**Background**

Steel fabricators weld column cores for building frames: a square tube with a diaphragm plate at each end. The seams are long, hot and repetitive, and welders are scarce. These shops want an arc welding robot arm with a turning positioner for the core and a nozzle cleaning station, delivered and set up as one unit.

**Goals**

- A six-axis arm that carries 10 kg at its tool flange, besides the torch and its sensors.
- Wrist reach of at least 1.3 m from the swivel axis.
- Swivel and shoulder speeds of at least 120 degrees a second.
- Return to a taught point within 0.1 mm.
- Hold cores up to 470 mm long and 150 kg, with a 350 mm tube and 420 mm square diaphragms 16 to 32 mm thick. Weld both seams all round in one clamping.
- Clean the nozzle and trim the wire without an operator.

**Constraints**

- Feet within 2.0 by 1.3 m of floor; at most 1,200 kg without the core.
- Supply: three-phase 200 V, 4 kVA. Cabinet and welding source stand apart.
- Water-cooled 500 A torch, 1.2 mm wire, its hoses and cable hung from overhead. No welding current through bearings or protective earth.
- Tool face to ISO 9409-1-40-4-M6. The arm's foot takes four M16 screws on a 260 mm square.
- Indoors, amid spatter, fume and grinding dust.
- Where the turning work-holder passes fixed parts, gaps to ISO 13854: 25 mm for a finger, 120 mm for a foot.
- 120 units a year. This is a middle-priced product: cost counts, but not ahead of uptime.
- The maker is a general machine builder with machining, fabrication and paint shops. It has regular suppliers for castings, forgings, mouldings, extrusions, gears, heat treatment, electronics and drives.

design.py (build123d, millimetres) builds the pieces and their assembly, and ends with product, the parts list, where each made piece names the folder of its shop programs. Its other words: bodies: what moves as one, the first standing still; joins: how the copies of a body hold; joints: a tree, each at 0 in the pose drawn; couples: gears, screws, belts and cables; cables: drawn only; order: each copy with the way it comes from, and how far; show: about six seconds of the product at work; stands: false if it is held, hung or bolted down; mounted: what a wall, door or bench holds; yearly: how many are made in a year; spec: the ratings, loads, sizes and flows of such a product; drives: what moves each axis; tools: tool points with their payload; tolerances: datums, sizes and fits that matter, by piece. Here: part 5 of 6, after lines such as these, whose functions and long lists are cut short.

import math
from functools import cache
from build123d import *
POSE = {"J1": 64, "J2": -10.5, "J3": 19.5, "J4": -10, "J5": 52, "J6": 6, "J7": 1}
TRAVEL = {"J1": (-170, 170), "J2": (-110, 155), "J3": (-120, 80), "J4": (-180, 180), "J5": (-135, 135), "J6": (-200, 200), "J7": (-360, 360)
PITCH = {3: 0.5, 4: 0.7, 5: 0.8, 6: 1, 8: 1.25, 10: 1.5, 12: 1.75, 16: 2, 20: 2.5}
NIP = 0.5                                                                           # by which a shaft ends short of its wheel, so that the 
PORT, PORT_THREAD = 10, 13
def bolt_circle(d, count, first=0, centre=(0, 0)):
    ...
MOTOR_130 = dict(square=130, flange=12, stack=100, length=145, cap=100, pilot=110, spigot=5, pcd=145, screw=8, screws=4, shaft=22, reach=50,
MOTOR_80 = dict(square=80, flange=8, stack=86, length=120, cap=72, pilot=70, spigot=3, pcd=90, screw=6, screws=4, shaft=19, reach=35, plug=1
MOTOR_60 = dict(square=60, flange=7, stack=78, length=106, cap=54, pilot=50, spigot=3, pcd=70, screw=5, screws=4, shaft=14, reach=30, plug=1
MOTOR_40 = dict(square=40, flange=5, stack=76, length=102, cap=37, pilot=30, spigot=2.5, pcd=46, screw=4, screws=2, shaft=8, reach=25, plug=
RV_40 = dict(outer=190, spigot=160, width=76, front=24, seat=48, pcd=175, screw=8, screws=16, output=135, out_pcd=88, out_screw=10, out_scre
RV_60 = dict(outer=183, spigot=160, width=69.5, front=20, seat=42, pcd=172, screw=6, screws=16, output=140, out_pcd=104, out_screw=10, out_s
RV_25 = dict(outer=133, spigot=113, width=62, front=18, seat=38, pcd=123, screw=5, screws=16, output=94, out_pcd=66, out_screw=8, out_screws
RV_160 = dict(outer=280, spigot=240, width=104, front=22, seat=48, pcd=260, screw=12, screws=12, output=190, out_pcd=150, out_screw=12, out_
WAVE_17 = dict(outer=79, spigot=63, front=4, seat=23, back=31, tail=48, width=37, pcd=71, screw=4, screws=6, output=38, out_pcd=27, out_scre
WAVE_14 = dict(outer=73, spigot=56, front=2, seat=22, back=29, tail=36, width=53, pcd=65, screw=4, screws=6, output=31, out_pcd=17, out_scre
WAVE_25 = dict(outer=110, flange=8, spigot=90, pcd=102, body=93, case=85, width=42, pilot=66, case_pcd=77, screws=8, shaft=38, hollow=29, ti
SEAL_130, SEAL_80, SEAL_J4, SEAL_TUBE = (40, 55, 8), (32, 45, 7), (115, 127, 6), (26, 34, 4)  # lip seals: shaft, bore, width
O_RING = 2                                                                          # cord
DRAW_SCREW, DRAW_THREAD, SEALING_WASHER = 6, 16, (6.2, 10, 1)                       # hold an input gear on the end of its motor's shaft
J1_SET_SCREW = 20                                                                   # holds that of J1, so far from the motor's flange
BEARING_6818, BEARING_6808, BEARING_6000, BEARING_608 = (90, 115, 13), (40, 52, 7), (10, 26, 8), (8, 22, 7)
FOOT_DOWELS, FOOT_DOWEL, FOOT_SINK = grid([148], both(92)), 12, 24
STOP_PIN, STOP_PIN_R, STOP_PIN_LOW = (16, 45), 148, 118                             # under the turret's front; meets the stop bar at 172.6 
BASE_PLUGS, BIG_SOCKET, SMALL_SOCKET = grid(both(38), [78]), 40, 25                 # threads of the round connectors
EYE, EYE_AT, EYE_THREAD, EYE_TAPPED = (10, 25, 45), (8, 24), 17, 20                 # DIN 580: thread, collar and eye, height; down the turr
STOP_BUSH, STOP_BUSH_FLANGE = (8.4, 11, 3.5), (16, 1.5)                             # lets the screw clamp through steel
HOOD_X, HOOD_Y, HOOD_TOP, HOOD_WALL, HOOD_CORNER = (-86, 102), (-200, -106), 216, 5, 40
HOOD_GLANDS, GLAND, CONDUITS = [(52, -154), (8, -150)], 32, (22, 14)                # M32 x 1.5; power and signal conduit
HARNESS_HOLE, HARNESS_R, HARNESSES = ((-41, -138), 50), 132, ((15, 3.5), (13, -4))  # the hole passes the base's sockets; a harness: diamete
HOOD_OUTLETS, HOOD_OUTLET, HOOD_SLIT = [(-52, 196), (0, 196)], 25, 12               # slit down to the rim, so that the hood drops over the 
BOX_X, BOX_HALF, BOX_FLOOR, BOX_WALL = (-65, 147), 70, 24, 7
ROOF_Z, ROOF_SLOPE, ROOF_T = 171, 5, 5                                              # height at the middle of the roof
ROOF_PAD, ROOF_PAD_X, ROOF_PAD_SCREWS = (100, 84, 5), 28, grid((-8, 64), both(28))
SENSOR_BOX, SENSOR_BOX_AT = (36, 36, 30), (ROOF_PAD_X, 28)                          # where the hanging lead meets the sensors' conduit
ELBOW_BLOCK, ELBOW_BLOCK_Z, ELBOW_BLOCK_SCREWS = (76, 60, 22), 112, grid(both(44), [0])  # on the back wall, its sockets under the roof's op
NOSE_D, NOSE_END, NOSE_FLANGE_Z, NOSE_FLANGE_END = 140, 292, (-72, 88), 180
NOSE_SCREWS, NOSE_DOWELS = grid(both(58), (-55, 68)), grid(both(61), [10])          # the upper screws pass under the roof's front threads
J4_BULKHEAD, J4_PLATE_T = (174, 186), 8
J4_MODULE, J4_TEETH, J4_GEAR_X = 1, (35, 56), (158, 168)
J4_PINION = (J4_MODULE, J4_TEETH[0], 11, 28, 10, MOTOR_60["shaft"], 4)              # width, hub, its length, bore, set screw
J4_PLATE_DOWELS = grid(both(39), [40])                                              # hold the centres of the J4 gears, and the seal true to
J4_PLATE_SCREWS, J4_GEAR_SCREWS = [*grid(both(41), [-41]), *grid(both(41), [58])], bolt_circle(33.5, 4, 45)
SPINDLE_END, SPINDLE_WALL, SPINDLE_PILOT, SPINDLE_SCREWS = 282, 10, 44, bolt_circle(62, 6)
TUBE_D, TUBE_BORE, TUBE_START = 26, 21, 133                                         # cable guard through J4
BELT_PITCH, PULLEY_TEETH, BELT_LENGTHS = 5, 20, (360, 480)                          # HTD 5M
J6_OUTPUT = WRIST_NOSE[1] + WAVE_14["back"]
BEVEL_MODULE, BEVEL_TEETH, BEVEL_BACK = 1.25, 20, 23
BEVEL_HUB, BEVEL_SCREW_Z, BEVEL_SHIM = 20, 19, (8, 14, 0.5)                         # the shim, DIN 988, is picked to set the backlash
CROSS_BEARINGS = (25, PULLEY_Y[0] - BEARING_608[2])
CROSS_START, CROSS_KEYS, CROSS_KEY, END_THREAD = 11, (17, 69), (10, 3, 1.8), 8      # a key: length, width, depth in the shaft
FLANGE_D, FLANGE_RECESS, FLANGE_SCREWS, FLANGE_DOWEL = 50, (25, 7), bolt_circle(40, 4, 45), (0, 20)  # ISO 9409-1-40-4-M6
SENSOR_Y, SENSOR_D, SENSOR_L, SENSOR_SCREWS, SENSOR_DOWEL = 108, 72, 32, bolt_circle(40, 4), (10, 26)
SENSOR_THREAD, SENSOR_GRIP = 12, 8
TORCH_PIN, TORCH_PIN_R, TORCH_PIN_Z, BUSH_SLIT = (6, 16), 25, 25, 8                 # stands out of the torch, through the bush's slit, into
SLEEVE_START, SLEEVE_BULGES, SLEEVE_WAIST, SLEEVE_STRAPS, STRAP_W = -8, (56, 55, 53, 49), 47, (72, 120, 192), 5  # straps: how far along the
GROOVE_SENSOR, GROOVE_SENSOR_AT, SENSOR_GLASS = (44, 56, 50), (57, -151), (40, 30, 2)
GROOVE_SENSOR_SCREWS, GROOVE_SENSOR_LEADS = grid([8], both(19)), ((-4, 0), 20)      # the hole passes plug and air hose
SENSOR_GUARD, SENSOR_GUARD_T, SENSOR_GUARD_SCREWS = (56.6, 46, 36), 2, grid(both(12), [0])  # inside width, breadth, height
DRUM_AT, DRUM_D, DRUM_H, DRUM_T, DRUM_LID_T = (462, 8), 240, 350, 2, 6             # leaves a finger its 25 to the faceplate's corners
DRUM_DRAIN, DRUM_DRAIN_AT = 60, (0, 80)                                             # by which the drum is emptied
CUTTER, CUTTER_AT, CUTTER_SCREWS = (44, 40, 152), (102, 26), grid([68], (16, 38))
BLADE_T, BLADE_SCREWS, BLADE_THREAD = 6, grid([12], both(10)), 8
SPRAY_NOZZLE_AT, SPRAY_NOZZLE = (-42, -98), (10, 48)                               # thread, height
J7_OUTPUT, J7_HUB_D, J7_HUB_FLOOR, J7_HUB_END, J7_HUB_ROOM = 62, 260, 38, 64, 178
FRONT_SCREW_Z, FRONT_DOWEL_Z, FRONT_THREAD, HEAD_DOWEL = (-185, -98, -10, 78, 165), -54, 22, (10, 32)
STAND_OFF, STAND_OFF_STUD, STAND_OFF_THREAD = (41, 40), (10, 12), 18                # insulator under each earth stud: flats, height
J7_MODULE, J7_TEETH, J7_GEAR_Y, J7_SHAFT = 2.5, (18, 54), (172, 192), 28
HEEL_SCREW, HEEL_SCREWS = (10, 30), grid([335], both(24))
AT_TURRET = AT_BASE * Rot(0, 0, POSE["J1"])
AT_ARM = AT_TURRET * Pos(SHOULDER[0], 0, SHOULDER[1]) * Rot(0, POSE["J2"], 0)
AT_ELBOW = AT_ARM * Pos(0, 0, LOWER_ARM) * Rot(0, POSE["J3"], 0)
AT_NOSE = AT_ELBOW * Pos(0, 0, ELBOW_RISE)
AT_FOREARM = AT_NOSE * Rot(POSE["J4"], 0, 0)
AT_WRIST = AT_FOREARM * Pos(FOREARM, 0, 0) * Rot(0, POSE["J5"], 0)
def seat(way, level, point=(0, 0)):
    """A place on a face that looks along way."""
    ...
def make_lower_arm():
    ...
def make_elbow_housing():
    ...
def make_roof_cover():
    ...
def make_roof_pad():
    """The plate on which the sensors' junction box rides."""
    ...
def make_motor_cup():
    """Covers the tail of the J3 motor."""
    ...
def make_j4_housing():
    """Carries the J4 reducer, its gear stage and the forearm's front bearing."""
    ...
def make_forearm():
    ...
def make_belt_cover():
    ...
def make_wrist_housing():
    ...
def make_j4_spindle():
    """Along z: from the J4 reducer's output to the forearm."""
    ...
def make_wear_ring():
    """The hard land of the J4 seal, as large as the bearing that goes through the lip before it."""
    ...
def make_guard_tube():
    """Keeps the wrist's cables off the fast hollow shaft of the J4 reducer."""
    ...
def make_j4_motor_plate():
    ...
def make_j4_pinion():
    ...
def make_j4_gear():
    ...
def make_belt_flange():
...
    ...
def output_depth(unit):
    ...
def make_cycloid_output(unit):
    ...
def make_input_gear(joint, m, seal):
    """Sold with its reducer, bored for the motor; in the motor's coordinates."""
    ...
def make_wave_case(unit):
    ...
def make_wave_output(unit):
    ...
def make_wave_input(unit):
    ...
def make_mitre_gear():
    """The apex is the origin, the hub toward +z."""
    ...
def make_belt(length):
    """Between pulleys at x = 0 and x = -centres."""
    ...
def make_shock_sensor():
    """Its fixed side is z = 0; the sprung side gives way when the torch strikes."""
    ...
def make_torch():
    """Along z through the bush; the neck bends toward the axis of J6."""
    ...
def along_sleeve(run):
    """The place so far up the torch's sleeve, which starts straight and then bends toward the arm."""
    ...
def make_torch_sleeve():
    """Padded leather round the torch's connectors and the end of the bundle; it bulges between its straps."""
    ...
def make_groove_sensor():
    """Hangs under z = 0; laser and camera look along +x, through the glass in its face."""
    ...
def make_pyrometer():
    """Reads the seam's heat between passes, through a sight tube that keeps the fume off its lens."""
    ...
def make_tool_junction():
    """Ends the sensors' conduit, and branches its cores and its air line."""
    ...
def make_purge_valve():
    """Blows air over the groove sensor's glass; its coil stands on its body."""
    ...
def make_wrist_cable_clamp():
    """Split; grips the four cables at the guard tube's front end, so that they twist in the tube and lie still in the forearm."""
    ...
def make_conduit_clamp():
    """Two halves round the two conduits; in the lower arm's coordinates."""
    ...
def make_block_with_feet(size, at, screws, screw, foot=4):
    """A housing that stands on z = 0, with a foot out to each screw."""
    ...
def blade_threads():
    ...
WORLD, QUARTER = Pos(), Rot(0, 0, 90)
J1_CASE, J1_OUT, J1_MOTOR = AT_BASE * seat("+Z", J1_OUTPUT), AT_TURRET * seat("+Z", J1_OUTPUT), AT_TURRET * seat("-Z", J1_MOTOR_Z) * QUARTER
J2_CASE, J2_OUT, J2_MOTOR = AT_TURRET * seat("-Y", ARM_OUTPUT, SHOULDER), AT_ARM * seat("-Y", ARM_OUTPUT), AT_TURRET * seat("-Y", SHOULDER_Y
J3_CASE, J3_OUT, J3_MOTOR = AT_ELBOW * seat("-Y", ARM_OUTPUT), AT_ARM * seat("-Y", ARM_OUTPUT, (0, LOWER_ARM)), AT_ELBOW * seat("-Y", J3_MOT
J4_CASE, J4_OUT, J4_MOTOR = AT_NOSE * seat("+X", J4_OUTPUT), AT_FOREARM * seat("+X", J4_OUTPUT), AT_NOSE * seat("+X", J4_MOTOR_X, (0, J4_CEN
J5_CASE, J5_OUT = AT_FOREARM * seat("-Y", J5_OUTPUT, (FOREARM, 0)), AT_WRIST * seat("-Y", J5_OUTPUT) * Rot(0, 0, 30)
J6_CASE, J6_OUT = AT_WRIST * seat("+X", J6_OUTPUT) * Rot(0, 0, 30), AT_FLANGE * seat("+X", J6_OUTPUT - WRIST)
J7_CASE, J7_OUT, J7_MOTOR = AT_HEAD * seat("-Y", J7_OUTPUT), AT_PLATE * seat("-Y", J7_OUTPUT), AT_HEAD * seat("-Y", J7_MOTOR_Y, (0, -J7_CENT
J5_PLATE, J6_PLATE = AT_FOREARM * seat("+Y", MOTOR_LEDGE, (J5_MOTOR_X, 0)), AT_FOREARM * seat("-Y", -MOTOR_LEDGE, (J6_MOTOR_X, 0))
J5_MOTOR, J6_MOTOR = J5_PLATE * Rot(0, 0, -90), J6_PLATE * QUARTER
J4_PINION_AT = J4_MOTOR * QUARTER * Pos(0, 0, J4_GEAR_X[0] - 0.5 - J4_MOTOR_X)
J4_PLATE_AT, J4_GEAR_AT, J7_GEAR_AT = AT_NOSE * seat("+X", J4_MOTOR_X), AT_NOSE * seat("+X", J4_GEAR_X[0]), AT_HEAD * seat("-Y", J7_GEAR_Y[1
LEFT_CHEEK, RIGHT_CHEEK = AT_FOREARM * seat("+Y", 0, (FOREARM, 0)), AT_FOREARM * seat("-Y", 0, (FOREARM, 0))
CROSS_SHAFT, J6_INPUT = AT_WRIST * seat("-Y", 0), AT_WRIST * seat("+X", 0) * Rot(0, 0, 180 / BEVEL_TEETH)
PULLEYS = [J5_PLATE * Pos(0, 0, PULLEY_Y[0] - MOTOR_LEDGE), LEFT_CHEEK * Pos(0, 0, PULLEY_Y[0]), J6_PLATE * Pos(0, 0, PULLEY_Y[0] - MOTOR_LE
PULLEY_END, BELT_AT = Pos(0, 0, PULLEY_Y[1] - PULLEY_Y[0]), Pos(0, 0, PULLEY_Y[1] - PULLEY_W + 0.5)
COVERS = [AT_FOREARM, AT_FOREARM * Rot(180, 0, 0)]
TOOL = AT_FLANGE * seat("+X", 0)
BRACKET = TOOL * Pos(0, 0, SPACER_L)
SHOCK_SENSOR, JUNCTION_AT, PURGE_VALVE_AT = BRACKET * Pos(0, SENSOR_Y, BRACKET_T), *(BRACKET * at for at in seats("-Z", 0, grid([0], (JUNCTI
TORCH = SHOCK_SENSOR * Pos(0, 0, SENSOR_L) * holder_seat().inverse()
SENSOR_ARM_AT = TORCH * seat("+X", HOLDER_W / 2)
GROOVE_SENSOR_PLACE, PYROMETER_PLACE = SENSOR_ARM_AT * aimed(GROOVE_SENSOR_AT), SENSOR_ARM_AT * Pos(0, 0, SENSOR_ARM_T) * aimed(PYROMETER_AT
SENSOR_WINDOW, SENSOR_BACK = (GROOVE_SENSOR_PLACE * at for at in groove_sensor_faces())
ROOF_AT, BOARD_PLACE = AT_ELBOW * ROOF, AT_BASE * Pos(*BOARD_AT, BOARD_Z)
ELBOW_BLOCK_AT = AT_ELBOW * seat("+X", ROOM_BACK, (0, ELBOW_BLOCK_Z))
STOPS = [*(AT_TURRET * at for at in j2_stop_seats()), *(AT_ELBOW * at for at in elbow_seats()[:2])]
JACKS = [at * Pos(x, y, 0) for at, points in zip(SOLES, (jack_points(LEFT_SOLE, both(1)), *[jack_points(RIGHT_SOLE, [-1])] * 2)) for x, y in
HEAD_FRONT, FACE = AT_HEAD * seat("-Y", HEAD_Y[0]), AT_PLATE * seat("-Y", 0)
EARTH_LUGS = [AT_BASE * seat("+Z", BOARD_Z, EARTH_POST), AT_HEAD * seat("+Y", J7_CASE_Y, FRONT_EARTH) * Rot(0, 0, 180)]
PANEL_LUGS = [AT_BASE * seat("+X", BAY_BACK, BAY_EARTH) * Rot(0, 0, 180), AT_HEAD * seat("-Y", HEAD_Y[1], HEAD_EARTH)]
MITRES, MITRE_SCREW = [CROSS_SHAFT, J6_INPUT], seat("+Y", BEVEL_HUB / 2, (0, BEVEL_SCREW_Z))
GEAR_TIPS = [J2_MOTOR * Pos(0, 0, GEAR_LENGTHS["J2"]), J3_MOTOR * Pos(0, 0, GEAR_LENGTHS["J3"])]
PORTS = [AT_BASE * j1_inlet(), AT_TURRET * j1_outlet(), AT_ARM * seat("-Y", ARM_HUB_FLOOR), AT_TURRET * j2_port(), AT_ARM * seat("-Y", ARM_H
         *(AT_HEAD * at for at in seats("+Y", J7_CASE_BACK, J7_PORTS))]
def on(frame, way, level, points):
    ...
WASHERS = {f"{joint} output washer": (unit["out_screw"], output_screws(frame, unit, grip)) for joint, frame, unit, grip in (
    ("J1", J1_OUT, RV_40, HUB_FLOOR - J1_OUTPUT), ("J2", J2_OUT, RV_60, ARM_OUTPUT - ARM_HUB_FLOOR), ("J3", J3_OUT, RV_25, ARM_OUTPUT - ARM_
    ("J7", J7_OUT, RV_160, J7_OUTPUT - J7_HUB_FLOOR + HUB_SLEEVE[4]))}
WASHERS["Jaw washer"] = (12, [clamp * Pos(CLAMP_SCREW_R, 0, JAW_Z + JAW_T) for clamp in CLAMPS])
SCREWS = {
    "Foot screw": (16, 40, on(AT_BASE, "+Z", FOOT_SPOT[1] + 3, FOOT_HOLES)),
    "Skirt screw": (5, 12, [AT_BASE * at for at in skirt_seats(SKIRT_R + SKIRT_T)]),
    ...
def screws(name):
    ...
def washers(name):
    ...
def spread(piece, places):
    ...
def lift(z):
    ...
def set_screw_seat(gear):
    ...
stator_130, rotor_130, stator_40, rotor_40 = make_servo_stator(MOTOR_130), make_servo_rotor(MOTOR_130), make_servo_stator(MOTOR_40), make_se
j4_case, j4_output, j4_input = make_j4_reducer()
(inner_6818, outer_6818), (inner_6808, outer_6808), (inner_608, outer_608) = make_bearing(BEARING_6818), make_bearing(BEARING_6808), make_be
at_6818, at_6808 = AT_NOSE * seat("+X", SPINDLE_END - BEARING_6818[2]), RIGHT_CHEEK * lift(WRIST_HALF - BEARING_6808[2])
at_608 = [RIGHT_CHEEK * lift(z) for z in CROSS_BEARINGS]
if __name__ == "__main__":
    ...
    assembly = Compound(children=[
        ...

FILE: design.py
        J2_OUT * make_cycloid_output(RV_60),  # J2 reducer output-1
        J2_MOTOR * make_input_gear("J2", MOTOR_130, SEAL_130),  # J2 input gear-1
        J2_CASE * lift(-RV_60["seat"] - RV_60["ring"]) * make_o_ring(RV_60),  # J2 O-ring-1
        AT_ARM * make_lower_arm(),  # Lower arm-1
        AT_ARM * make_conduit_clamp(),  # Conduit clamp-1
        *spread(make_ring(*SEALING_WASHER), GEAR_TIPS),  # Sealing washer
        J3_CASE * make_cycloid_case(RV_25),  # J3 reducer case-1
        J3_OUT * make_cycloid_output(RV_25),  # J3 reducer output-1
        J3_MOTOR * make_input_gear("J3", MOTOR_80, SEAL_80),  # J3 input gear-1
        J3_CASE * lift(-RV_25["seat"] - RV_25["ring"]) * make_o_ring(RV_25),  # J3 O-ring-1
        J3_MOTOR * lift(5) * make_lip_seal(SEAL_80),  # J3 shaft seal-1
        J3_MOTOR * make_servo_stator(MOTOR_80),  # J3 stator-1
        J3_MOTOR * make_servo_rotor(MOTOR_80),  # J3 rotor-1
        AT_ELBOW * make_elbow_housing(),  # Elbow housing-1
        AT_ELBOW * make_motor_cup(),  # Motor cup-1
        ROOF_AT * make_roof_cover(),  # Roof cover-1
        ROOF_AT * lift(ROOF_T) * make_roof_pad(),  # Roof pad-1
        ROOF_AT * lift(ROOF_T + ROOF_PAD[2]) * make_block_with_feet(SENSOR_BOX, SENSOR_BOX_AT, ROOF_PAD_SCREWS[1::2], 5),  # Sensor box-1
        ELBOW_BLOCK_AT * make_block_with_feet(ELBOW_BLOCK, (0, 0), ELBOW_BLOCK_SCREWS, 4),  # Elbow plug block-1
        AT_NOSE * make_j4_housing(),  # J4 housing-1
        *spread(make_dowel(6, 20), on(AT_NOSE, "+X", BOX_X[1] - 9, NOSE_DOWELS + J4_PLATE_DOWELS)),  # J4 dowel
        J4_PLATE_AT * make_j4_motor_plate(),  # J4 motor plate-1
        J4_PLATE_AT * lift(J4_PLATE_T - SEAL_TUBE[2]) * make_lip_seal(SEAL_TUBE),  # Tube seal-1
        J4_MOTOR * make_servo_stator(MOTOR_60),  # J4 stator-1
        J4_MOTOR * QUARTER * make_servo_rotor(MOTOR_60),  # J4 rotor-1
        J4_MOTOR * seat("-Z", MOTOR_60["spigot"]) * make_lip_seal(MOTOR_60["seal"]),  # J4 oil seal-1
        J4_PINION_AT * make_j4_pinion(),  # J4 pinion-1
        J4_PINION_AT * set_screw_seat(J4_PINION) * make_set_screw(4, 6),  # J4 set screw-1
        J4_GEAR_AT * make_j4_gear(),  # J4 gear-1
        J4_CASE * j4_case,  # J4 reducer case-1
        J4_OUT * j4_output,  # J4 reducer output-1
        J4_CASE * j4_input,  # J4 reducer input-1
        J4_OUT * make_j4_spindle(),  # J4 spindle-1
        AT_FOREARM * seat("+X", TUBE_START) * make_guard_tube(),  # Guard tube-1
        AT_FOREARM * make_wrist_cable_clamp(),  # Wrist cable clamp-1
        at_6818 * inner_6818,  # J4 bearing inner-1
        at_6818 * outer_6818,  # J4 bearing outer-1
        AT_NOSE * seat("-X", NOSE_END - 1) * make_lip_seal(SEAL_J4),  # J4 seal-1
        AT_FOREARM * make_forearm(),  # Forearm-1
        AT_FOREARM * seat("+X", SPINDLE_END + 2) * make_wear_ring(),  # Wear ring-1
        *spread(make_motor_plate(), [J5_PLATE, J6_PLATE]),  # Motor plate
        *spread(stator_40, [J5_MOTOR, J6_MOTOR]),  # Wrist stator
        *spread(rotor_40, [J5_PLATE, J6_PLATE]),  # Wrist rotor
        *spread(make_pulley(), PULLEYS),  # Pulley

        *spread(make_belt_flange(), [at * PULLEY_END for at in PULLEYS]),  # Belt flange
        LEFT_CHEEK * BELT_AT * make_belt(BELT_LENGTHS[0]),  # J5 belt-1
        RIGHT_CHEEK * BELT_AT * make_belt(BELT_LENGTHS[1]),  # J6 belt-1
        *spread(make_belt_cover(), COVERS),  # Belt cover
        J5_CASE * make_wave_case(WAVE_17),  # J5 reducer case-1
        J5_OUT * make_wave_output(WAVE_17),  # J5 reducer output-1
        J5_CASE * make_wave_input(WAVE_17),  # J5 reducer input-1
        RIGHT_CHEEK * make_wrist_trunnion(),  # Wrist trunnion-1
        at_6808 * inner_6808,  # Wrist bearing inner-1
        at_6808 * outer_6808,  # Wrist bearing outer-1
        *spread(inner_608, at_608),  # Shaft bearing inner
        *spread(outer_608, at_608),  # Shaft bearing outer
        CROSS_SHAFT * make_cross_shaft(),  # Cross shaft-1
        CROSS_SHAFT * lift(CROSS_BEARINGS[0] + BEARING_608[2]) * make_bearing_spacer(),  # Bearing spacer-1
        CROSS_SHAFT * lift(BEVEL_BACK) * make_ring(*BEVEL_SHIM),  # Mitre shim-1
        *spread(make_parallel_key(), [CROSS_SHAFT * Pos(BEARING_608[0] / 2 - CROSS_KEY[2], 0, z) for z in CROSS_KEYS]),  # Shaft key
        *spread(make_mitre_gear(), MITRES),  # Mitre gear
        *spread(make_set_screw(4, 6), [at * MITRE_SCREW for at in MITRES]),  # Mitre set screw
        AT_WRIST * make_wrist_housing(),  # Wrist housing-1
        J6_CASE * make_wave_case(WAVE_14),  # J6 reducer case-1
        J6_OUT * make_wave_output(WAVE_14),  # J6 reducer output-1
        J6_INPUT * lift(J6_OUTPUT) * make_wave_input(WAVE_14),  # J6 reducer input-1
        TOOL * make_tool_flange(),  # Tool flange-1
        *spread(make_dowel(6, 12), [at * Pos(*FLANGE_DOWEL, -6) for at in (TOOL, BRACKET)]),  # Flange dowel
        TOOL * make_flange_spacer(),  # Flange spacer-1
        BRACKET * make_torch_bracket(),  # Torch bracket-1
        JUNCTION_AT * make_tool_junction(),  # Tool junction-1
        PURGE_VALVE_AT * make_purge_valve(),  # Purge valve-1
        SHOCK_SENSOR * make_shock_sensor(),  # Shock sensor-1
        *spread(make_dowel(4, 12), [SHOCK_SENSOR * Pos(*SENSOR_DOWEL, z - 6) for z in (0, SENSOR_L)]),  # Bracket dowel
        TORCH * make_torch_holder(),  # Torch holder-1
        TORCH * make_insulating_bush(),  # Insulating bush-1
        TORCH * make_torch(),  # Torch-1
        TORCH * seat("+Y", -TORCH_PIN_R, (0, TORCH_PIN_Z)) * make_dowel(*TORCH_PIN),  # Torch pin-1
        TORCH * make_torch_sleeve(),  # Torch sleeve-1
        *spread(make_ring(SLEEVE_WAIST - 0.2, SLEEVE_WAIST + 3, STRAP_W), [TORCH * along_sleeve(run) * lift(-STRAP_W / 2) for run in SLEEVE_STRAPS]),  # Sleeve strap
        SENSOR_ARM_AT * make_sensor_arm(),  # Sensor arm-1
        GROOVE_SENSOR_PLACE * make_groove_sensor(),  # Groove sensor-1
        SENSOR_WINDOW * lift(-SENSOR_GLASS[2] - 1) * plate(centred(SENSOR_GLASS, 3), SENSOR_GLASS[2]),  # Spatter glass-1
        SENSOR_BACK * lift(-SENSOR_GUARD_T) * make_sensor_guard(),  # Sensor guard-1
        PYROMETER_PLACE * make_pyrometer(),  # Pyrometer-1
        *screws("Foot screw"),  # Foot screw
        *screws("Skirt screw"),  # Skirt screw
        *screws("Buffer screw"),  # Buffer screw
        *screws("Bay screw"),  # Bay screw
        *screws("Board screw"),  # Board screw
        *screws("Earth screw"),  # Earth screw
        *screws("Panel earth screw"),  # Panel earth screw
        *washers("J1 output washer"),  # J1 output washer
        *washers("J2 output washer"),  # J2 output washer
        *washers("J3 output washer"),  # J3 output washer
        *washers("J7 output washer"),  # J7 output washer
        *washers("Jaw washer"),  # Jaw washer
        *screws("J1 case screw"),  # J1 case screw
        *screws("J1 output screw"),  # J1 output screw
        *screws("J1 motor screw"),  # J1 motor screw
        *screws("Swivel hub screw"),  # Swivel hub screw
        *screws("Breakout screw"),  # Breakout screw
        *screws("Stop bar screw"),  # Stop bar screw
        *screws("Hood screw"),  # Hood screw
        *screws("Stop screw"),  # Stop screw
        *screws("Guard screw"),  # Guard screw
        *screws("J2 case screw"),  # J2 case screw
        *screws("J2 output screw"),  # J2 output screw
        *screws("J2 motor screw"),  # J2 motor screw
        *screws("J3 case screw"),  # J3 case screw
        *screws("J3 output screw"),  # J3 output screw
        *screws("J3 motor screw"),  # J3 motor screw
        *screws("J2 draw screw"),  # J2 draw screw
        *screws("J3 draw screw"),  # J3 draw screw
        *screws("Conduit clamp screw"),  # Conduit clamp screw
        *screws("Sensor box screw"),  # Sensor box screw
        *screws("Cup screw"),  # Cup screw
        *screws("Roof screw"),  # Roof screw
        *screws("Roof pad screw"),  # Roof pad screw
        *screws("Elbow block screw"),  # Elbow block screw
        *screws("J4 housing screw"),  # J4 housing screw
        *screws("J4 case screw"),  # J4 case screw
        *screws("J4 output screw"),  # J4 output screw
        *screws("J4 gear screw"),  # J4 gear screw
        *screws("J4 plate screw"),  # J4 plate screw
        *screws("J4 motor screw"),  # J4 motor screw
        *screws("Spindle screw"),  # Spindle screw
        *screws("J5 motor screw"),  # J5 motor screw
        *screws("J6 motor screw"),  # J6 motor screw
        *screws("Motor plate screw"),  # Motor plate screw
        *screws("Cheek screw"),  # Cheek screw
        *screws("J5 output screw"),  # J5 output screw
        *screws("Pulley screw"),  # Pulley screw
        *screws("Cover screw"),  # Cover screw
        *screws("J6 case screw"),  # J6 case screw
        *screws("J6 output screw"),  # J6 output screw
        *screws("Sensor screw"),  # Sensor screw
        *screws("Bracket screw"),  # Bracket screw
        *screws("Pinch screw"),  # Pinch screw
        *screws("Holder screw"),  # Holder screw
        *screws("Fitting screw"),  # Fitting screw
        *screws("Sensor arm screw"),  # Sensor arm screw
        *screws("Groove sensor screw"),  # Groove sensor screw
        *screws("Sensor guard screw"),  # Sensor guard screw
        *screws("Pyrometer screw"),  # Pyrometer screw
        *screws("Post screw"),  # Post screw
        *screws("Cleaner screw"),  # Cleaner screw
        *screws("Blade screw"),  # Blade screw
        *screws("Headstock screw"),  # Headstock screw
        *screws("Head front screw"),  # Head front screw
        *screws("J7 case screw"),  # J7 case screw
        *screws("J7 output screw"),  # J7 output screw
        *screws("J7 motor screw"),  # J7 motor screw
        *screws("J7 gear screw"),  # J7 gear screw
        *screws("Gear case screw"),  # Gear case screw
        *screws("Head cover screw"),  # Head cover screw
        *screws("Brush screw"),  # Brush screw
        *screws("Earth stud"),  # Earth stud
        *screws("Plate stud"),  # Plate stud
        *screws("Faceplate screw"),  # Faceplate screw
        *screws("Clamp screw"),  # Clamp screw
        *screws("Vee screw"),  # Vee screw
        *screws("Toe screw"),  # Toe screw
        *screws("Jaw screw"),  # Jaw screw
    ])


# ---- The product ----------------------------------------------------------------------------------------------
YELLOW, NAVY, BLUE, OCHRE, EARTH_CORE = "#e2c247 paint", "#15224a paint", "#27449e paint", "#c4a35c paint", "#8fbf26 plastic"
S235, DC01, C45, GEAR_STEEL, ALLOY = "mild steel S235", "steel DC01", "steel C45", "case-hardening steel 16MnCr5", "alloy steel 42CrMo4"
A356, AL6061, GREY_IRON, DUCTILE = "aluminium A356", "aluminium 6061-T6", "cast iron", "ductile iron"
FRAME_PIECES = ["Left sole", "Right sole", "Middle sole", "Outrigger", "End plate", "Pedestal", "Leg", "Middle leg", "Main beam", "Cross beam", "Beam cap", "Brace plate", "Pedestal plate",
                "Drum foot", "Stand foot", "Post", "Stand cap", "Post gusset", "Head base", "Head front", "Head side", "Head top", "Head apron", "Head gusset", "Head cover"]
MADE = {**{name: (S235, NAVY) for name in FRAME_PIECES},
        "Drum floor": (S235, BLUE), "Drum shell": (DC01, BLUE), "Drum lid": (S235, BLUE),
        "J7 gear": (GEAR_STEEL, "steel"), "J7 pinion": (GEAR_STEEL, "steel"), "J7 end washer": (S235, "zinc steel"), "Gear case": (GREY_IRON, NAVY),
        "Faceplate hub": (C45, "blackened steel"), "Faceplate": (S235, OCHRE), "Clamp body": (C45, "blackened steel"), "Clamp back": (S235, "blackened steel"), "Clamp jaw": (C45, "blackened steel"),
        "Clamp vee": (C45, "blackened steel"), "Clamp toe": (C45, "blackened steel"),
        "Base": (GREY_IRON, YELLOW), "Skirt": (DC01, YELLOW), "Bay cover": (S235, YELLOW), "Backup board": ("FR4", "green"), "Skirt buffer": ("rubber NBR", "black rubber"),
        "Swivel hub": (AL6061, YELLOW), "Turret": (DUCTILE, YELLOW), "Cable hood": (A356, YELLOW), "Stop block": ("rubber NBR", "black rubber"),
        "Guard lug": (S235, "#d9dde0 paint"), "Guard hoop": (S235, "#d9dde0 paint"), "Guard post": (S235, "#d9dde0 paint"),
        "Lower arm": (A356, YELLOW), "Elbow housing": (A356, YELLOW), "Motor cup": (A356, YELLOW), "Roof cover": (S235, YELLOW), "Roof pad": (S235, YELLOW),
        "J4 housing": (A356, YELLOW), "J4 motor plate": (AL6061, "aluminium"), "J4 pinion": (GEAR_STEEL, "steel"), "J4 gear": (GEAR_STEEL, "steel"), "J4 spindle": (C45, "blackened steel"),
        "Guard tube": (AL6061, "aluminium"), "Forearm": (A356, YELLOW), "Motor plate": (S235, "zinc steel"), "Pulley": (AL6061, "aluminium"), "Belt flange": (DC01, "zinc steel"),
        "Belt cover": (A356, YELLOW), "Wrist trunnion": (C45, "blackened steel"), "Cross shaft": (ALLOY, "steel"), "Wrist housing": (A356, YELLOW), "Tool flange": (ALLOY, "blackened steel"),
        "Bearing spacer": (C45, "steel"), "Torch bracket": (AL6061, "aluminium"), "Wear ring": (ALLOY, "steel"), "Stop bar": ("structural steel S355", "zinc steel"),
        "Flange spacer": (AL6061, "black anodised aluminium"), "Torch holder": (AL6061, "aluminium"), "Sensor arm": (AL6061, "black anodised aluminium"), "Sensor guard": ("aluminium 5052-H32", "aluminium"),
        **dict.fromkeys(["Insulating bush", "Hub insulator", "Brush pad"], ("phenolic laminate", "brown plastic"))}


def thread(size, start, end, male=False, pitch=None):
    return {"male": male, "d": size, "pitch": pitch or PITCH[size], "from": list(start), "to": list(end)}


def threads(size, points, start, end):
    return [thread(size, (*p, start), (*p, end)) for p in points]


def bought(name, finish, grams, material="steel", tapped_holes=()):
    return {"bought": name, "finish": finish, "grams": grams, "material": material, **({"threads": list(tapped_holes)} if tapped_holes else {})}


def servo(prefix, name, grams, tapped_holes=(), sealed=False):
    name = f"AC servo motor 200 V {name}, with {'shaft oil seal, ' * sealed}thermal protector, 24 V spring brake and 17-bit absolute encoder"
    return {f"{prefix} stator": bought(name, "black paint", round(0.78 * grams)), f"{prefix} rotor": bought(name, "steel", round(0.22 * grams), tapped_holes=tapped_holes),
            **({f"{prefix} oil seal": rubber(name, 4)} if sealed else {})}


def reducer(joint, name, unit, grams, third, third_grams, tapped_holes=()):
    share = 0.18 if "strain wave" in name else 0.72
    return {f"{joint} reducer case": bought(name, "blackened steel", round((1 - share) * grams)),
            f"{joint} reducer output": bought(name, "steel", round(share * grams), tapped_holes=threads(unit["out_screw"], output_points(unit), 0, -output_depth(unit))),
            f"{joint} {third}": bought(name, "steel", third_grams, tapped_holes=tapped_holes)}


def rubber(name, grams):
    return bought(name, "black rubber", grams, "rubber NBR")


J4_UNIT, J7_SHAFT_END = "hollow-shaft strain wave reducer size 25, 50:1, with crossed roller bearing", J7_OUTPUT - J7_GEAR_Y[1] + NIP
SEAM_SENSOR, SLEEVE = "laser groove sensor 24 V, 300 stand-off, with spatter glass and air purge", "padded leather torch sleeve with three straps"
CLEANER, SHEAR, SPRAYER = "pneumatic nozzle reamer with air inlet, plug and its 24 V valves", "pneumatic wire cutter", "anti-spatter dosing valve 24 V 3 W"
BOUGHT = {
    **servo("Large", "1.5 kW, 7.2 N m, 130 flange", 7500, threads(DRAW_SCREW, [(0, 0)], MOTOR_130["reach"], MOTOR_130["reach"] - DRAW_THREAD), sealed=True),
    **servo("J3", "750 W, 2.4 N m, 80 flange", 3000, threads(DRAW_SCREW, [(0, 0)], MOTOR_80["reach"], MOTOR_80["reach"] - DRAW_THREAD)), **servo("J4", "200 W, 0.64 N m, 60 flange", 1300, sealed=True),
    **servo("Wrist", "100 W, 0.32 N m, 40 flange", 700, threads(3, [(0, 0)], MOTOR_40["reach"], MOTOR_40["reach"] - 8)),
    **reducer("J1", "cycloidal reducer size RV-40E, 121:1, with main bearings", RV_40, 9300, "input gear", 550, [thread(6, (SEAL_130[0] / 2, 0, J1_SET_SCREW), (MOTOR_130["shaft"] / 2 + 2.8, 0, J1_SET_SCREW))]),
    **reducer("J2", "cycloidal reducer size RV-60N, 121:1, with main bearings", RV_60, 8900, "input gear", 430),
    **reducer("J3", "cycloidal reducer size RV-25N, 126:1, with main bearings", RV_25, 3800, "input gear", 190),
    **reducer("J7", "cycloidal reducer size RV-160E, 171:1, with main bearings and input shaft", RV_160, 26400, "reducer input", 700, threads(8, [(0, 0)], J7_SHAFT_END, J7_SHAFT_END + 20)),
    **reducer("J5", "strain wave reducer size 17, 100:1, with crossed roller bearing and input shaft", WAVE_17, 680, "reducer input", 110, threads(3, [(0, 0)], -WAVE_17["tip"], 8 - WAVE_17["tip"])),
    **reducer("J6", "strain wave reducer size 14, 80:1, with crossed roller bearing and input shaft", WAVE_14, 520, "reducer input", 80),
    "J4 reducer case": bought(J4_UNIT, "blackened steel", 620, tapped_holes=threads(4, bolt_circle(WAVE_25["case_pcd"], WAVE_25["screws"], 22.5), -WAVE_25["width"], 10 - WAVE_25["width"])),
    "J4 reducer output": bought(J4_UNIT, "steel", 560),
    "J4 reducer input": bought(J4_UNIT, "steel", 260, tapped_holes=threads(3, J4_GEAR_SCREWS, -WAVE_25["tip"], 8 - WAVE_25["tip"])),
    **{f"{joint} O-ring": rubber(f"O-ring NBR {unit['spigot'] - 4} x {O_RING}", 2) for joint, unit in (("J1", RV_40), ("J2", RV_60), ("J3", RV_25), ("J7", RV_160))},
    **{name: rubber("shaft lip seal NBR %d x %d x %d" % size, grams) for name, size, grams in (("Large shaft seal", SEAL_130, 16), ("J3 shaft seal", SEAL_80, 10), ("J4 seal", SEAL_J4, 24), ("Tube seal", SEAL_TUBE, 3))},
    **{f"{name} {ring}": bought(f"ball bearing {kind}", "steel", grams) for name, kind, grams in (("J4 bearing", "6818-2RS", 140), ("Wrist bearing", "6808-2RS", 17)) for ring in ("inner", "outer")},
    "Shaft bearing inner": {"bought": "BEARING 608"}, "Shaft bearing outer": {"bought": "BEARING 608"}, "Step bearing inner": {"bought": "BEARING 6000"}, "Step bearing outer": {"bought": "BEARING 6000"},
    "J5 belt": rubber(f"toothed belt HTD {BELT_LENGTHS[0]}-5M-9", 13), "J6 belt": rubber(f"toothed belt HTD {BELT_LENGTHS[1]}-5M-9", 17),
    "Mitre gear": bought(f"hardened mitre bevel gear module {BEVEL_MODULE}, {BEVEL_TEETH} teeth", "steel", 28, tapped_holes=[thread(4, (0, BEVEL_HUB / 2, BEVEL_SCREW_Z), (0, 4, BEVEL_SCREW_Z))]),
    "Mitre shim": bought("shim ring DIN 988 %g x %g x %g" % BEVEL_SHIM, "steel", 0.4), "Mitre set screw": {"bought": "ISO4026 M4x6"},
    "Sealing washer": bought("copper sealing washer %g x %g x %g" % SEALING_WASHER, "copper", 0.4, "copper"), "Stop bush": bought("flanged spacer bush %g x %g x %g" % STOP_BUSH, "zinc steel", 3),
    "Shaft key": bought("parallel key DIN 6885 A 3 x 3 x 10", "steel", 0.7),
    "Levelling bolt": {"bought": "ISO4017 M16x60"}, "Lock nut": {"bought": "ISO4032 M16"}, "Buffer nut": {"bought": "ISO7040 M5"}, "Panel earth nut": {"bought": "ISO7040 M5"}, "Foot washer": {"bought": "ISO7089 M16"},
    "Foot dowel": {"bought": f"ISO2338 {FOOT_DOWEL}x36"}, "J4 dowel": {"bought": "ISO2338 6x20"}, "Flange dowel": {"bought": "ISO2338 6x12"}, "Bracket dowel": {"bought": "ISO2338 4x12"},
    "Head dowel": {"bought": "ISO2338 %dx%d" % HEAD_DOWEL}, "Stop pin": bought("hardened dowel pin ISO 8734 A, %d x %d" % STOP_PIN, "steel", 70),
    "Torch pin": bought("insulating zirconia dowel pin %d x %d" % TORCH_PIN, "white plastic", 2.7, "ceramic"), "Heel screw": {"bought": "ISO4026 M%dx%d" % HEEL_SCREW},
    "Eye bolt": bought(f"eye bolt DIN 580 M{EYE[0]}", "zinc steel", 110, tapped_holes=[thread(EYE[0], (0, 0, 0), (0, 0, -EYE_THREAD), True)]),
    "Serrated washer": bought("serrated lock washer DIN 6798 A 5.3", "zinc steel", 0.3),
    "Hub sleeve": bought("flanged insulating sleeve of glass-epoxy for M12", "green plastic", 4.5, "FR4"), "Brush sleeve": bought("flanged insulating sleeve of glass-epoxy for M6", "green plastic", 0.8, "FR4"),
    "Stud insulator": bought("busbar stand-off insulator M10, %d high" % STAND_OFF[1], "#8a2a1e plastic", 120, "PBT-GF30",
                             [thread(STAND_OFF_STUD[0], (0, 0, 0), (0, 0, -STAND_OFF_STUD[1]), True), *threads(STAND_OFF_STUD[0], [(0, 0)], STAND_OFF[1], STAND_OFF[1] - STAND_OFF_THREAD)]),
    "Grease plug": {"bought": f"ISO4026 M{PORT}x10"}, "Access plug": {"bought": f"ISO4026 M{PORT}x10"}, "J1 set screw": {"bought": "ISO4026 M6x6"}, "J4 set screw": {"bought": "ISO4026 M4x6"}, "J7 set screw": {"bought": "ISO4026 M6x6"},
    "Base socket": bought("keyed round connector size 40, 600 V 25 A a contact, with plug", "aluminium", 160, "aluminium", [thread(BIG_SOCKET, (0, 0, 0), (0, 0, -12), True, 1.5)]),
    "Base socket nut": bought("lock nut M40 x 1.5", "brass", 25, "brass", [thread(BIG_SOCKET, (0, 0, 5), (0, 0, 0), False, 1.5)]),
    "Small socket": bought("keyed round connector size 25, 600 V 20 A a contact, with plug", "aluminium", 70, "aluminium", [thread(SMALL_SOCKET, (0, 0, 0), (0, 0, -12), True, 1.5)]),
    "Angled socket": bought("keyed round connector size 25 for signals, with angled plug", "black paint", 85, "aluminium", [thread(SMALL_SOCKET, (0, 0, 0), (0, 0, -12), True, 1.5)]),
    "Small socket nut": bought("lock nut M25 x 1.5", "brass", 12, "brass", [thread(SMALL_SOCKET, (0, 0, 5), (0, 0, 0), False, 1.5)]),
    **{name: bought(f"gland M32 x 1.5 for conduit {d}", "black plastic", 20, "PA6", [thread(GLAND, (0, 0, 0), (0, 0, -HOOD_WALL), True, 1.5)]) for name, d in zip(("Power gland", "Signal gland"), CONDUITS)},
    "Conduit clamp": bought("twin conduit clamp for %d and %d" % CONDUITS, "black plastic", 35, "PA6"), "Hood grommet": rubber(f"split cable grommet {HOOD_OUTLET}", 3), "Drum plug": rubber(f"blanking plug {DRUM_DRAIN}", 35),
    "Sensor box": bought("junction box 24 V with two conduit glands", "black plastic", 45, "PA6"), "Earth terminal": bought("ring terminal 2.5 mm2 M5", "copper", 2, "copper"),
    **{name: bought(f"cable lug 95 mm2 {kind}", "copper", 60, "copper") for name, kind in (("Return lug", "M10"), ("Clamp lug", "M10"), ("Plate lug", "M16"))},
    "Panel terminal": bought("ring terminal 2.5 mm2 M5, angled", "copper", 2, "copper"),
    "Harness grommet": rubber(f"split strain-relief grommet {HARNESS_HOLE[1]} for two cables", 12), "Wrist cable clamp": rubber(f"split cable clamp {TUBE_BORE} for four cables", 2.5),
    "Harness breakout": bought("potted harness branch, 600 V", "black plastic", 160, "PBT-GF30"),
    "Elbow plug block": bought("connector block with keyed plugs, 600 V 15 A", "grey plastic", 110, "PBT-GF30"),
    "Earth brush": bought("sprung copper-graphite earth brush 400 A in its holder", "brass", 800, "brass"),
    "Shock sensor": bought("torch shock sensor 24 V", "aluminium", 500, "aluminium", threads(6, FLANGE_SCREWS, 0, SENSOR_THREAD)),
    "Tool junction": bought("junction block 24 V with conduit inlet, four sockets and an air port", "aluminium", 150, "aluminium"), "Purge valve": bought("2/2 solenoid air valve 24 V 2 W", "aluminium", 70, "aluminium"),
    "Torch sleeve": bought(SLEEVE, "#b9b49c fabric", 120, "leather"), "Sleeve strap": bought(SLEEVE, "black plastic", 1.3, "PA6"),
    "Pyrometer": bought("infrared thermometer 24 V, 50 to 600 C, with sight tube", "#5d6f96 paint", 130, "aluminium"),
    "Torch": bought("water-cooled MAG welding torch 500 A, 1.2 mm wire", "dark grey paint", 1300, "brass"),
    "Groove sensor": bought(SEAM_SENSOR, "black paint", 300, "aluminium", [*threads(5, GROOVE_SENSOR_SCREWS, 0, -12), *(
        thread(4, (-GROOVE_SENSOR[0] / 2, y, -GROOVE_SENSOR[2] / 2), (10 - GROOVE_SENSOR[0] / 2, y, -GROOVE_SENSOR[2] / 2)) for y, _ in SENSOR_GUARD_SCREWS)]),
    "Spatter glass": bought(SEAM_SENSOR, "clear", 6, "glass"),
    "Column core": {**bought("steel column core 350 x 350 x 19 with diaphragms", "#454b55 paint", 143000), "prop": True},
    "Nozzle reamer": bought(CLEANER, BLUE, 2700), "Reamer head": bought(CLEANER, "steel", 260), "Reamer valves": bought(CLEANER, "black plastic", 240, "PBT-GF30"),
    "Wire cutter": bought(SHEAR, BLUE, 1150, tapped_holes=threads(4, blade_threads(), CUTTER[2], CUTTER[2] - BLADE_THREAD)), "Cutter blades": bought("hardened spare blades of the cutter", "steel", 55),
    "Spray valve": bought(SPRAYER, "aluminium", 70, "aluminium"), "Spray coil": bought(SPRAYER, "black plastic", 110, "PBT-GF30"),
    "Spray nozzle": bought("anti-spatter spray nozzle M10", "steel", 45, tapped_holes=[thread(SPRAY_NOZZLE[0], (0, 0, 0), (0, 0, -DRUM_LID_T), True)]),
    **{name: {"bought": f"ISO7089 M{size}"} for name, (size, _) in WASHERS.items()},
    **{name: {"bought": f"ISO4762 M{size}x{length}"} for name, (size, length, _) in SCREWS.items()},
}
COUNTS = {**{name: len(row[-1]) for name, row in (*SCREWS.items(), *WASHERS.items())},
          **dict.fromkeys(["Right sole", "Leg", "Beam cap", "End plate", "Flange dowel", "Bracket dowel", "Brush pad", "Stud insulator", "Post gusset", "Head side", "Head gusset", "Small socket nut", "Earth brush", "Foot dowel",
                           "Skirt", "Base socket", "Base socket nut", "Hood grommet", "Guard lug", "Guard hoop", "Guard post", "Return lug", "Motor plate", "Wrist stator",
                           "Belt cover", "Shaft bearing inner", "Shaft bearing outer", "Shaft key"], 2),
          **dict.fromkeys(["Clamp body", "Clamp back", "Clamp vee", "Clamp jaw", "Clamp toe", "Foot washer", "Brush sleeve", "J4 dowel"], 4), "Sleeve strap": len(SLEEVE_STRAPS), **dict.fromkeys(["Hub sleeve", "Heel screw"], 8), **dict.fromkeys(["Levelling bolt", "Lock nut"], len(JACKS))}


def each(*names):
    """The copies of these pieces; a name with its number stands for itself."""
    return [copy for name in names for copy in ([name] if name.rpartition("-")[2].isdigit() else [f"{name}-{k + 1}" for k in range(COUNTS.get(name, 1))])]


def at(frame, point=(0, 0, 0)):
    return [round(v, 3) for v in (frame * Pos(*point)).position]


def toward(frame, way=(0, 0, 1)):
    return [round(v, 7) for v in (frame * Pos(*way)).position - frame.position]


EAST, WEST, NORTH, SOUTH, UP, DOWN = (1, 0, 0), (-1, 0, 0), (0, 1, 0), (0, -1, 0), (0, 0, 1), (0, 0, -1)
BODIES = {
    "frame": each("Left sole", "Base"),
    "turret": each("Turret", "Swivel hub", "Swivel hub screw", "Access plug", "Stop pin", "J1 reducer output", "J1 output washer", "J1 output screw", "Large stator-1", "Large stator-2", "J1 motor screw", "J2 motor screw",
                   "Large shaft seal-1", "Large shaft seal-2", "Large oil seal-1", "Large oil seal-2", "Harness grommet", "Harness breakout", "Breakout screw", "Cable hood", "Hood screw", "Hood grommet", "Power gland", "Signal gland",
                   "Stop block-1", "Stop block-2", "Stop bush-1", "Stop bush-2", "Stop screw-1", "Stop screw-2", "Grease plug-2", "Grease plug-4", "Eye bolt",
                   "Guard lug", "Guard hoop", "Guard post", "Guard screw", "J2 reducer case", "J2 case screw", "J2 O-ring"),
    "lower arm": each("Lower arm", "Grease plug-3", "Grease plug-5", "Conduit clamp", "Conduit clamp screw", "J2 reducer output", "J2 output washer", "J2 output screw",
                      "J3 reducer output", "J3 output washer", "J3 output screw"),
    "elbow": each("Elbow housing", "J3 reducer case", "J3 case screw", "J3 O-ring", "J3 shaft seal", "J3 stator", "J3 motor screw", "Motor cup", "Cup screw", "Roof cover", "Roof screw", "Roof pad", "Roof pad screw",
                  "Sensor box", "Sensor box screw", "Elbow plug block", "Elbow block screw", "Small socket-3", "Angled socket", "Stop block-3", "Stop bush-3", "Stop screw-3", "Grease plug-6",
                  "Stop block-4", "Stop bush-4", "Stop screw-4", "J4 oil seal", "J4 housing", "J4 housing screw", "J4 dowel", "J4 motor plate", "J4 plate screw",
                  "Tube seal", "J4 stator", "J4 motor screw", "J4 reducer case", "J4 case screw", "J4 bearing outer", "J4 seal"),
    "forearm": each("Forearm", "Wear ring", "J4 reducer output", "J4 output screw", "J4 spindle", "Spindle screw", "Guard tube", "Wrist cable clamp", "J4 bearing inner", "Motor plate", "Motor plate screw", "Wrist stator", "J5 motor screw", "J6 motor screw",
                    "J5 belt", "J6 belt", "Belt cover", "Cover screw", "J5 reducer case", "Wrist trunnion", "Cheek screw", "Wrist bearing inner", "Shaft bearing outer"),
    "wrist": each("Wrist housing", "J5 reducer output", "J5 output screw", "Wrist bearing outer", "J6 reducer case", "J6 case screw"),
    "tool": each("Tool flange", "J6 reducer output", "J6 output screw", "Flange dowel", "Flange spacer", "Torch bracket", "Bracket screw", "Bracket dowel", "Tool junction", "Purge valve", "Fitting screw",
                 "Shock sensor", "Sensor screw", "Torch holder", "Holder screw", "Pinch screw", "Insulating bush", "Torch", "Torch pin", "Torch sleeve", "Sleeve strap",
                 "Sensor arm", "Sensor arm screw", "Groove sensor", "Spatter glass", "Groove sensor screw", "Sensor guard", "Sensor guard screw", "Pyrometer", "Pyrometer screw"),
    "faceplate": each("Faceplate", "Faceplate hub", "J7 reducer output", "J7 output screw", "Faceplate screw", "Plate stud", "Clamp body", "Clamp back", "Clamp jaw", "Clamp screw", "Jaw screw", "Column core",
                      "Clamp lug", "Plate lug", "Earth stud-3", "Hub insulator", "Hub sleeve", "J7 output washer", "Jaw washer", "Heel screw", "Clamp vee", "Vee screw", "Clamp toe", "Toe screw"),
    "J1 rotor": each("Large rotor-1", "J1 input gear", "J1 set screw", "Step bearing inner"), "J2 rotor": each("Large rotor-2", "J2 input gear", "Sealing washer-1", "J2 draw screw"),
    "J3 rotor": each("J3 rotor", "J3 input gear", "Sealing washer-2", "J3 draw screw"),
    "J4 rotor": each("J4 rotor", "J4 pinion", "J4 set screw"), "J4 input": each("J4 reducer input", "J4 gear", "J4 gear screw"),
    "J5 rotor": each("Wrist rotor-1", "Pulley-1", "Belt flange-1", "Pulley screw-1"), "J5 input": each("J5 reducer input", "Pulley-2", "Belt flange-2", "Pulley screw-2"),
    "J6 rotor": each("Wrist rotor-2", "Pulley-3", "Belt flange-3", "Pulley screw-3"),
    "J6 cross shaft": each("Cross shaft", "Shaft key", "Mitre gear-1", "Mitre set screw-1", "Mitre shim", "Shaft bearing inner", "Bearing spacer", "Pulley-4", "Belt flange-4", "Pulley screw-4"),
    "J6 input": each("J6 reducer input", "Mitre gear-2", "Mitre set screw-2"),
    "J7 rotor": each("Large rotor-3", "J7 pinion", "J7 set screw"), "J7 input": each("J7 reducer input", "J7 gear", "J7 end washer", "J7 gear screw"),
}


def hinge(name, carrier, moves, frame, axis=UP):
    span = {"range": [end - POSE[name] for end in TRAVEL[name]]} if name in TRAVEL else {}
    # The torch is first lifted off the work, and turned to the side for the whole stroke of J5.
    first_moves = {"J3": -60, **({"J6": 90 - POSE["J6"]} if name == "J5" else {})}
    lifted = {"after": first_moves} if name in TRAVEL and name not in ("J2", "J3") else {}
    return {"name": name, "type": "hinge", "on": carrier, "moves": moves, "at": at(frame), "axis": toward(frame, axis), **span, **lifted}


# The cross shaft runs in the forearm's trunnion, on the axis of J5; it is hinged on the wrist, where its mitre gear meshes
JOINTS = [hinge("J1", "frame", "turret", J1_OUT), hinge("J2", "turret", "lower arm", J2_OUT, DOWN), hinge("J3", "lower arm", "elbow", J3_OUT, DOWN), hinge("J4", "elbow", "forearm", J4_OUT),
          hinge("J5", "forearm", "wrist", AT_WRIST, NORTH), hinge("J6", "wrist", "tool", J6_OUT), hinge("J7", "frame", "faceplate", J7_OUT, DOWN),
          *(hinge(name, carrier, name, frame, axis) for name, carrier, frame, axis in (
              ("J1 rotor", "turret", J1_MOTOR, DOWN), ("J2 rotor", "turret", J2_MOTOR, DOWN), ("J3 rotor", "elbow", J3_MOTOR, DOWN), ("J4 input", "elbow", J4_CASE, UP), ("J4 rotor", "elbow", J4_MOTOR, UP),
              ("J5 input", "forearm", J5_CASE, DOWN), ("J5 rotor", "forearm", J5_MOTOR, UP), ("J6 input", "wrist", J6_CASE, UP), ("J6 cross shaft", "wrist", CROSS_SHAFT, UP), ("J6 rotor", "forearm", J6_MOTOR, UP),
              ("J7 input", "frame", J7_CASE, DOWN), ("J7 rotor", "frame", J7_MOTOR, DOWN)))]


def couple(follows, drive, ratio, first, second, **kind):
    return {"follows": follows, "drive": drive, **({"ratio": ratio} if ratio else {}), "between": each(first, second), **kind}


COUPLES = [couple("J1 rotor", "J1", 120, "J1 input gear", "J1 reducer output", unit=True), couple("J2 rotor", "J2", 121, "J2 input gear", "J2 reducer output", unit=True),
           couple("J3 rotor", "J3", -126, "J3 input gear", "J3 reducer output", unit=True),
           couple("J4 input", "J4", -50, "J4 reducer input", "J4 reducer output", unit=True), couple("J4 rotor", "J4 input", -J4_TEETH[1] / J4_TEETH[0], "J4 pinion", "J4 gear"),
           couple("J5 input", "J5", -100, "J5 reducer input", "J5 reducer output", unit=True), couple("J5 rotor", "J5 input", None, "Pulley-1", "Pulley-2", belt="J5 belt-1"),
           couple("J6 input", "J6", -80, "J6 reducer input", "J6 reducer output", unit=True), couple("J6 cross shaft", "J6 input", -1, "Mitre gear-1", "Mitre gear-2"),
           couple("J6 rotor", "J6 cross shaft", None, "Pulley-3", "Pulley-4", belt="J6 belt-1"),
           couple("J7 input", "J7", 171, "J7 reducer input", "J7 reducer output", unit=True), couple("J7 rotor", "J7 input", -J7_TEETH[1] / J7_TEETH[0], "J7 pinion", "J7 gear")]

# Torques at the joint: the less of what the motor gives through its gearing and of the reducer's rating, to which its drive limits the current.
DRIVES = [{"joint": joint, "by": each(stator, rotor), "rated": rated, "peak": peak, "speed": speed, "brake": True, **more} for joint, stator, rotor, rated, peak, speed, more in (
    ("J1", "Large stator-1", "Large rotor-1", 412, 1029, 150, {}), ("J2", "Large stator-2", "Large rotor-2", 600, 1500, 140, {}), ("J3", "J3 stator", "J3 rotor", 240, 612, 180, {}),
    ("J4", "J4 stator", "J4 rotor", 35, 100, 335, {}), ("J5", "Wrist stator-1", "Wrist rotor-1", 22, 66, 360, {}), ("J6", "Wrist stator-2", "Wrist rotor-2", 10, 30, 450, {"with": "J5"}),
    ("J7", "Large stator-3", "Large rotor-3", 1568, 3920, 18, {}))]


def joined(how, *pairs):
    return [[a, b, how] for first, second in pairs for a in each(first) for b in each(second)]


JOINS = [
    # MAG fillet welds
    *joined("weld", ("Left sole", "Outrigger"), ("Left sole", "End plate"), ("End plate", "Outrigger"), ("Outrigger", "Pedestal"), ("Pedestal", "Pedestal plate"), ("Outrigger", "Main beam"), ("Pedestal", "Main beam"),
            ("Right sole-1", "Leg-1"), ("Right sole-2", "Leg-2"), ("Middle sole", "Middle leg"), ("Middle leg", "Main beam"), ("Leg", "Cross beam"),
            ("Main beam", "Cross beam"), ("Beam cap", "Cross beam"), ("Brace plate", "Main beam"), ("Brace plate", "Cross beam"),
            ("Head side", "Head base"), ("Head side", "Head top"), ("Head gusset-1", "Head side-2"),
            ("Head apron", "Head side"), ("Head apron", "Head base"), ("Head gusset-2", "Head side-1"), ("Head gusset", "Head base"), ("Drum foot", "Post-1"), ("Post gusset", "Post-1"), ("Post gusset", "Drum foot"), ("Post-1", "Drum floor"), ("Drum floor", "Drum shell"),
            ("Drum lid", "Drum shell"), ("Stand foot", "Post-2"), ("Post-2", "Stand cap"), ("Guard hoop", "Guard lug"), ("Guard hoop", "Guard post")),
    # aluminium housings are warmed to 80 C, and go over their bearings without loading the balls
    *joined("press", ("Stop pin", "Turret"), *((f"Stop bush-{k + 1}", f"Stop block-{k + 1}") for k in range(len(STOPS))), ("Wrist cable clamp", "Guard tube"), ("Hood grommet", "Cable hood"), ("Drum plug", "Drum floor"),
            ("Foot dowel", "Pedestal plate"), ("J4 dowel", "J4 housing"), ("Flange dowel-1", "Tool flange"), ("Large shaft seal-1", "Swivel hub"), ("Large shaft seal-2", "Turret"), ("J3 shaft seal", "Elbow housing"),
            ("Harness grommet", "Turret"), ("Tube seal", "J4 motor plate"), ("J4 seal", "J4 housing"), ("J4 bearing outer", "J4 housing"), ("J4 bearing inner", "J4 spindle"), ("Guard tube", "J4 spindle"), ("Wrist bearing outer", "Wrist housing"),
            ("Wrist bearing inner", "Wrist trunnion"), ("Shaft bearing outer", "Wrist trunnion"), ("Shaft bearing inner", "Cross shaft"), ("Step bearing outer", "Base"), ("Step bearing inner", "J1 input gear"),
            ("Wear ring", "Forearm"), ("Torch pin", "Torch"), ("Flange dowel-2", "Torch bracket"), ("Bracket dowel-1", "Torch bracket"), ("Bracket dowel-2", "Torch holder"),
            *((f"Head dowel-{k + 1}", piece) for k, piece in enumerate(each("Main beam", "Cross beam", "Head side")))),
    *joined("clamp", ("Torch holder", "Insulating bush"), ("Insulating bush", "Torch")),
    *joined("press", ("Torch sleeve", "Torch")),
]


def put(names, frame=WORLD, way=UP, travel=40):
    return {"put": each(*names) if isinstance(names, list) else [names] if names[0] == "@" else each(names), "from": toward(frame, way), "travel": travel}


def driven(name, *numbers, travel=0, aside=None):
    """The steps that drive these screws, or those of them with these numbers: one step for each direction. aside: the way from which they are brought over their holes."""
    _, length, places = SCREWS[name]
    ways = {}
    for k in numbers or range(1, len(places) + 1):
        ways.setdefault(tuple(round(v, 4) + 0.0 for v in toward(places[k - 1])), []).append(k)
    steps = [put([f"{name}-{k}" for k in ks], places[ks[0] - 1], UP, travel or length + 2) for ks in ways.values()]
    return [{"put": step["put"], "path": [[v * step["travel"] for v in step["from"]], aside]} for step in steps] if aside else steps


def first(*names):
    return {"put": each(*names)}


def group(name, *steps):
    return {"group": name, "steps": list(steps)}


def unit_of(joint, third):
    return [f"{joint} reducer case", f"{joint} reducer output", f"{joint} {third}"]


def sealed_reducer(joint, third, frame, *on_the_bench):
    return [group(f"{joint} reducer", first(*unit_of(joint, third)), put(f"{joint} O-ring", frame, DOWN, 60), *on_the_bench), put(f"@{joint} reducer", frame, UP, 110), *driven(f"{joint} case screw")]


def plugged(*numbers):
    return [put(f"Grease plug-{k}", PORTS[k - 1], UP, 12) for k in numbers]


def draw_screw(joint, k):
    """Goes in through the reducer's hollow middle."""
    return [put(f"Sealing washer-{k}", GEAR_TIPS[k - 1], UP, 60), *driven(f"{joint} draw screw", travel=100)]


def stop_block(k):
    return [put(f"Stop block-{k}", STOPS[k - 1]), put(f"Stop bush-{k}", STOPS[k - 1], UP, 25), *driven("Stop screw", k)]


def panel_earth(k):
    return [*driven("Panel earth screw", k), put(f"Serrated washer-{k}", PANEL_LUGS[k - 1], UP, 16), put(f"Panel terminal-{k}", PANEL_LUGS[k - 1], UP, 16), put(f"Panel earth nut-{k}", PANEL_LUGS[k - 1], UP, 16)]


def pulley_end(k):
    return [put(f"Belt flange-{k}", PULLEYS[k - 1], UP, 10), *driven("Pulley screw", k)]


def wrist_motor(k, frame):
    return [group(f"J{k + 4} motor", first(f"Motor plate-{k}"), put([f"Wrist stator-{k}", f"Wrist rotor-{k}"], frame, DOWN, 30), *driven(f"J{k + 4} motor screw"), put(f"Pulley-{2 * k - 1}", frame, UP, 20)),
            put(f"@J{k + 4} motor", frame, UP, 125), *driven("Motor plate screw", 2 * k - 1, 2 * k)]


OUT_OF_BAY = toward(AT_TURRET, (0, -260, 0))
ORDER = [
    # the pedestal is welded and faced by itself, then the frame is welded
    group("pedestal", first("Pedestal"), put("Pedestal plate")),
    first("Left sole", "Right sole", "Middle sole"), put("Outrigger"), put("End plate-1", way=SOUTH), put("End plate-2", way=NORTH), put("@pedestal"), put(["Leg", "Middle leg"]),
    put("Main beam", way=EAST), put("Cross beam", travel=300), put("Beam cap-1", way=SOUTH), put("Beam cap-2", way=NORTH), put("Brace plate", way=(-1, -1, 0)),
    # the headstock's stand is welded and milled by itself, and screwed to the frame
    group("headstock", first("Head base"), put("Head side"), put("Head apron", HEAD_FRONT), put("Head top"), put("Head gusset"), put(["Head dowel-3", "Head dowel-4"], HEAD_FRONT)),
    put("@headstock"), *driven("Headstock screw"), put(["Head dowel-1", "Head dowel-2"], travel=50),
    *(step for k in range(1, len(JACKS) + 1) for step in (group(f"jack {k}", first(f"Levelling bolt-{k}"), put(f"Lock nut-{k}", way=DOWN)), put(f"@jack {k}", travel=30))),
    group("stand", first("Stand foot"), put("Post-2"), put("Stand cap")), put("@stand"),
    group("drum", first("Drum foot"), put("Post-1"), put("Post gusset"), put("Drum floor"), put("Drum shell"), put("Drum lid"), put("Drum plug", way=DOWN, travel=12)), put("@drum"), *driven("Post screw", 1, 3, aside=[0, -200, 0]), *driven("Post screw", 2, 4, aside=[0, 200, 0]), *driven("Post screw", 5, 6),
    put(["Nozzle reamer", "Reamer head", "Reamer valves"]), put("Wire cutter"), put(["Spray valve", "Spray coil"]), *driven("Cleaner screw"), put("Cutter blades"), *driven("Blade screw"), put("Spray nozzle", travel=10),
    # the positioner
    put("Head front", HEAD_FRONT), *driven("Head front screw"), put("Earth terminal-2", EARTH_LUGS[1]), *driven("Earth screw", 2),
    *sealed_reducer("J7", "reducer input", J7_CASE), put("J7 gear", J7_CASE, DOWN), put("J7 end washer", J7_CASE, DOWN), *driven("J7 gear screw"), put("Gear case", J7_CASE, DOWN, 300), *driven("Gear case screw"), *plugged(7, 8),
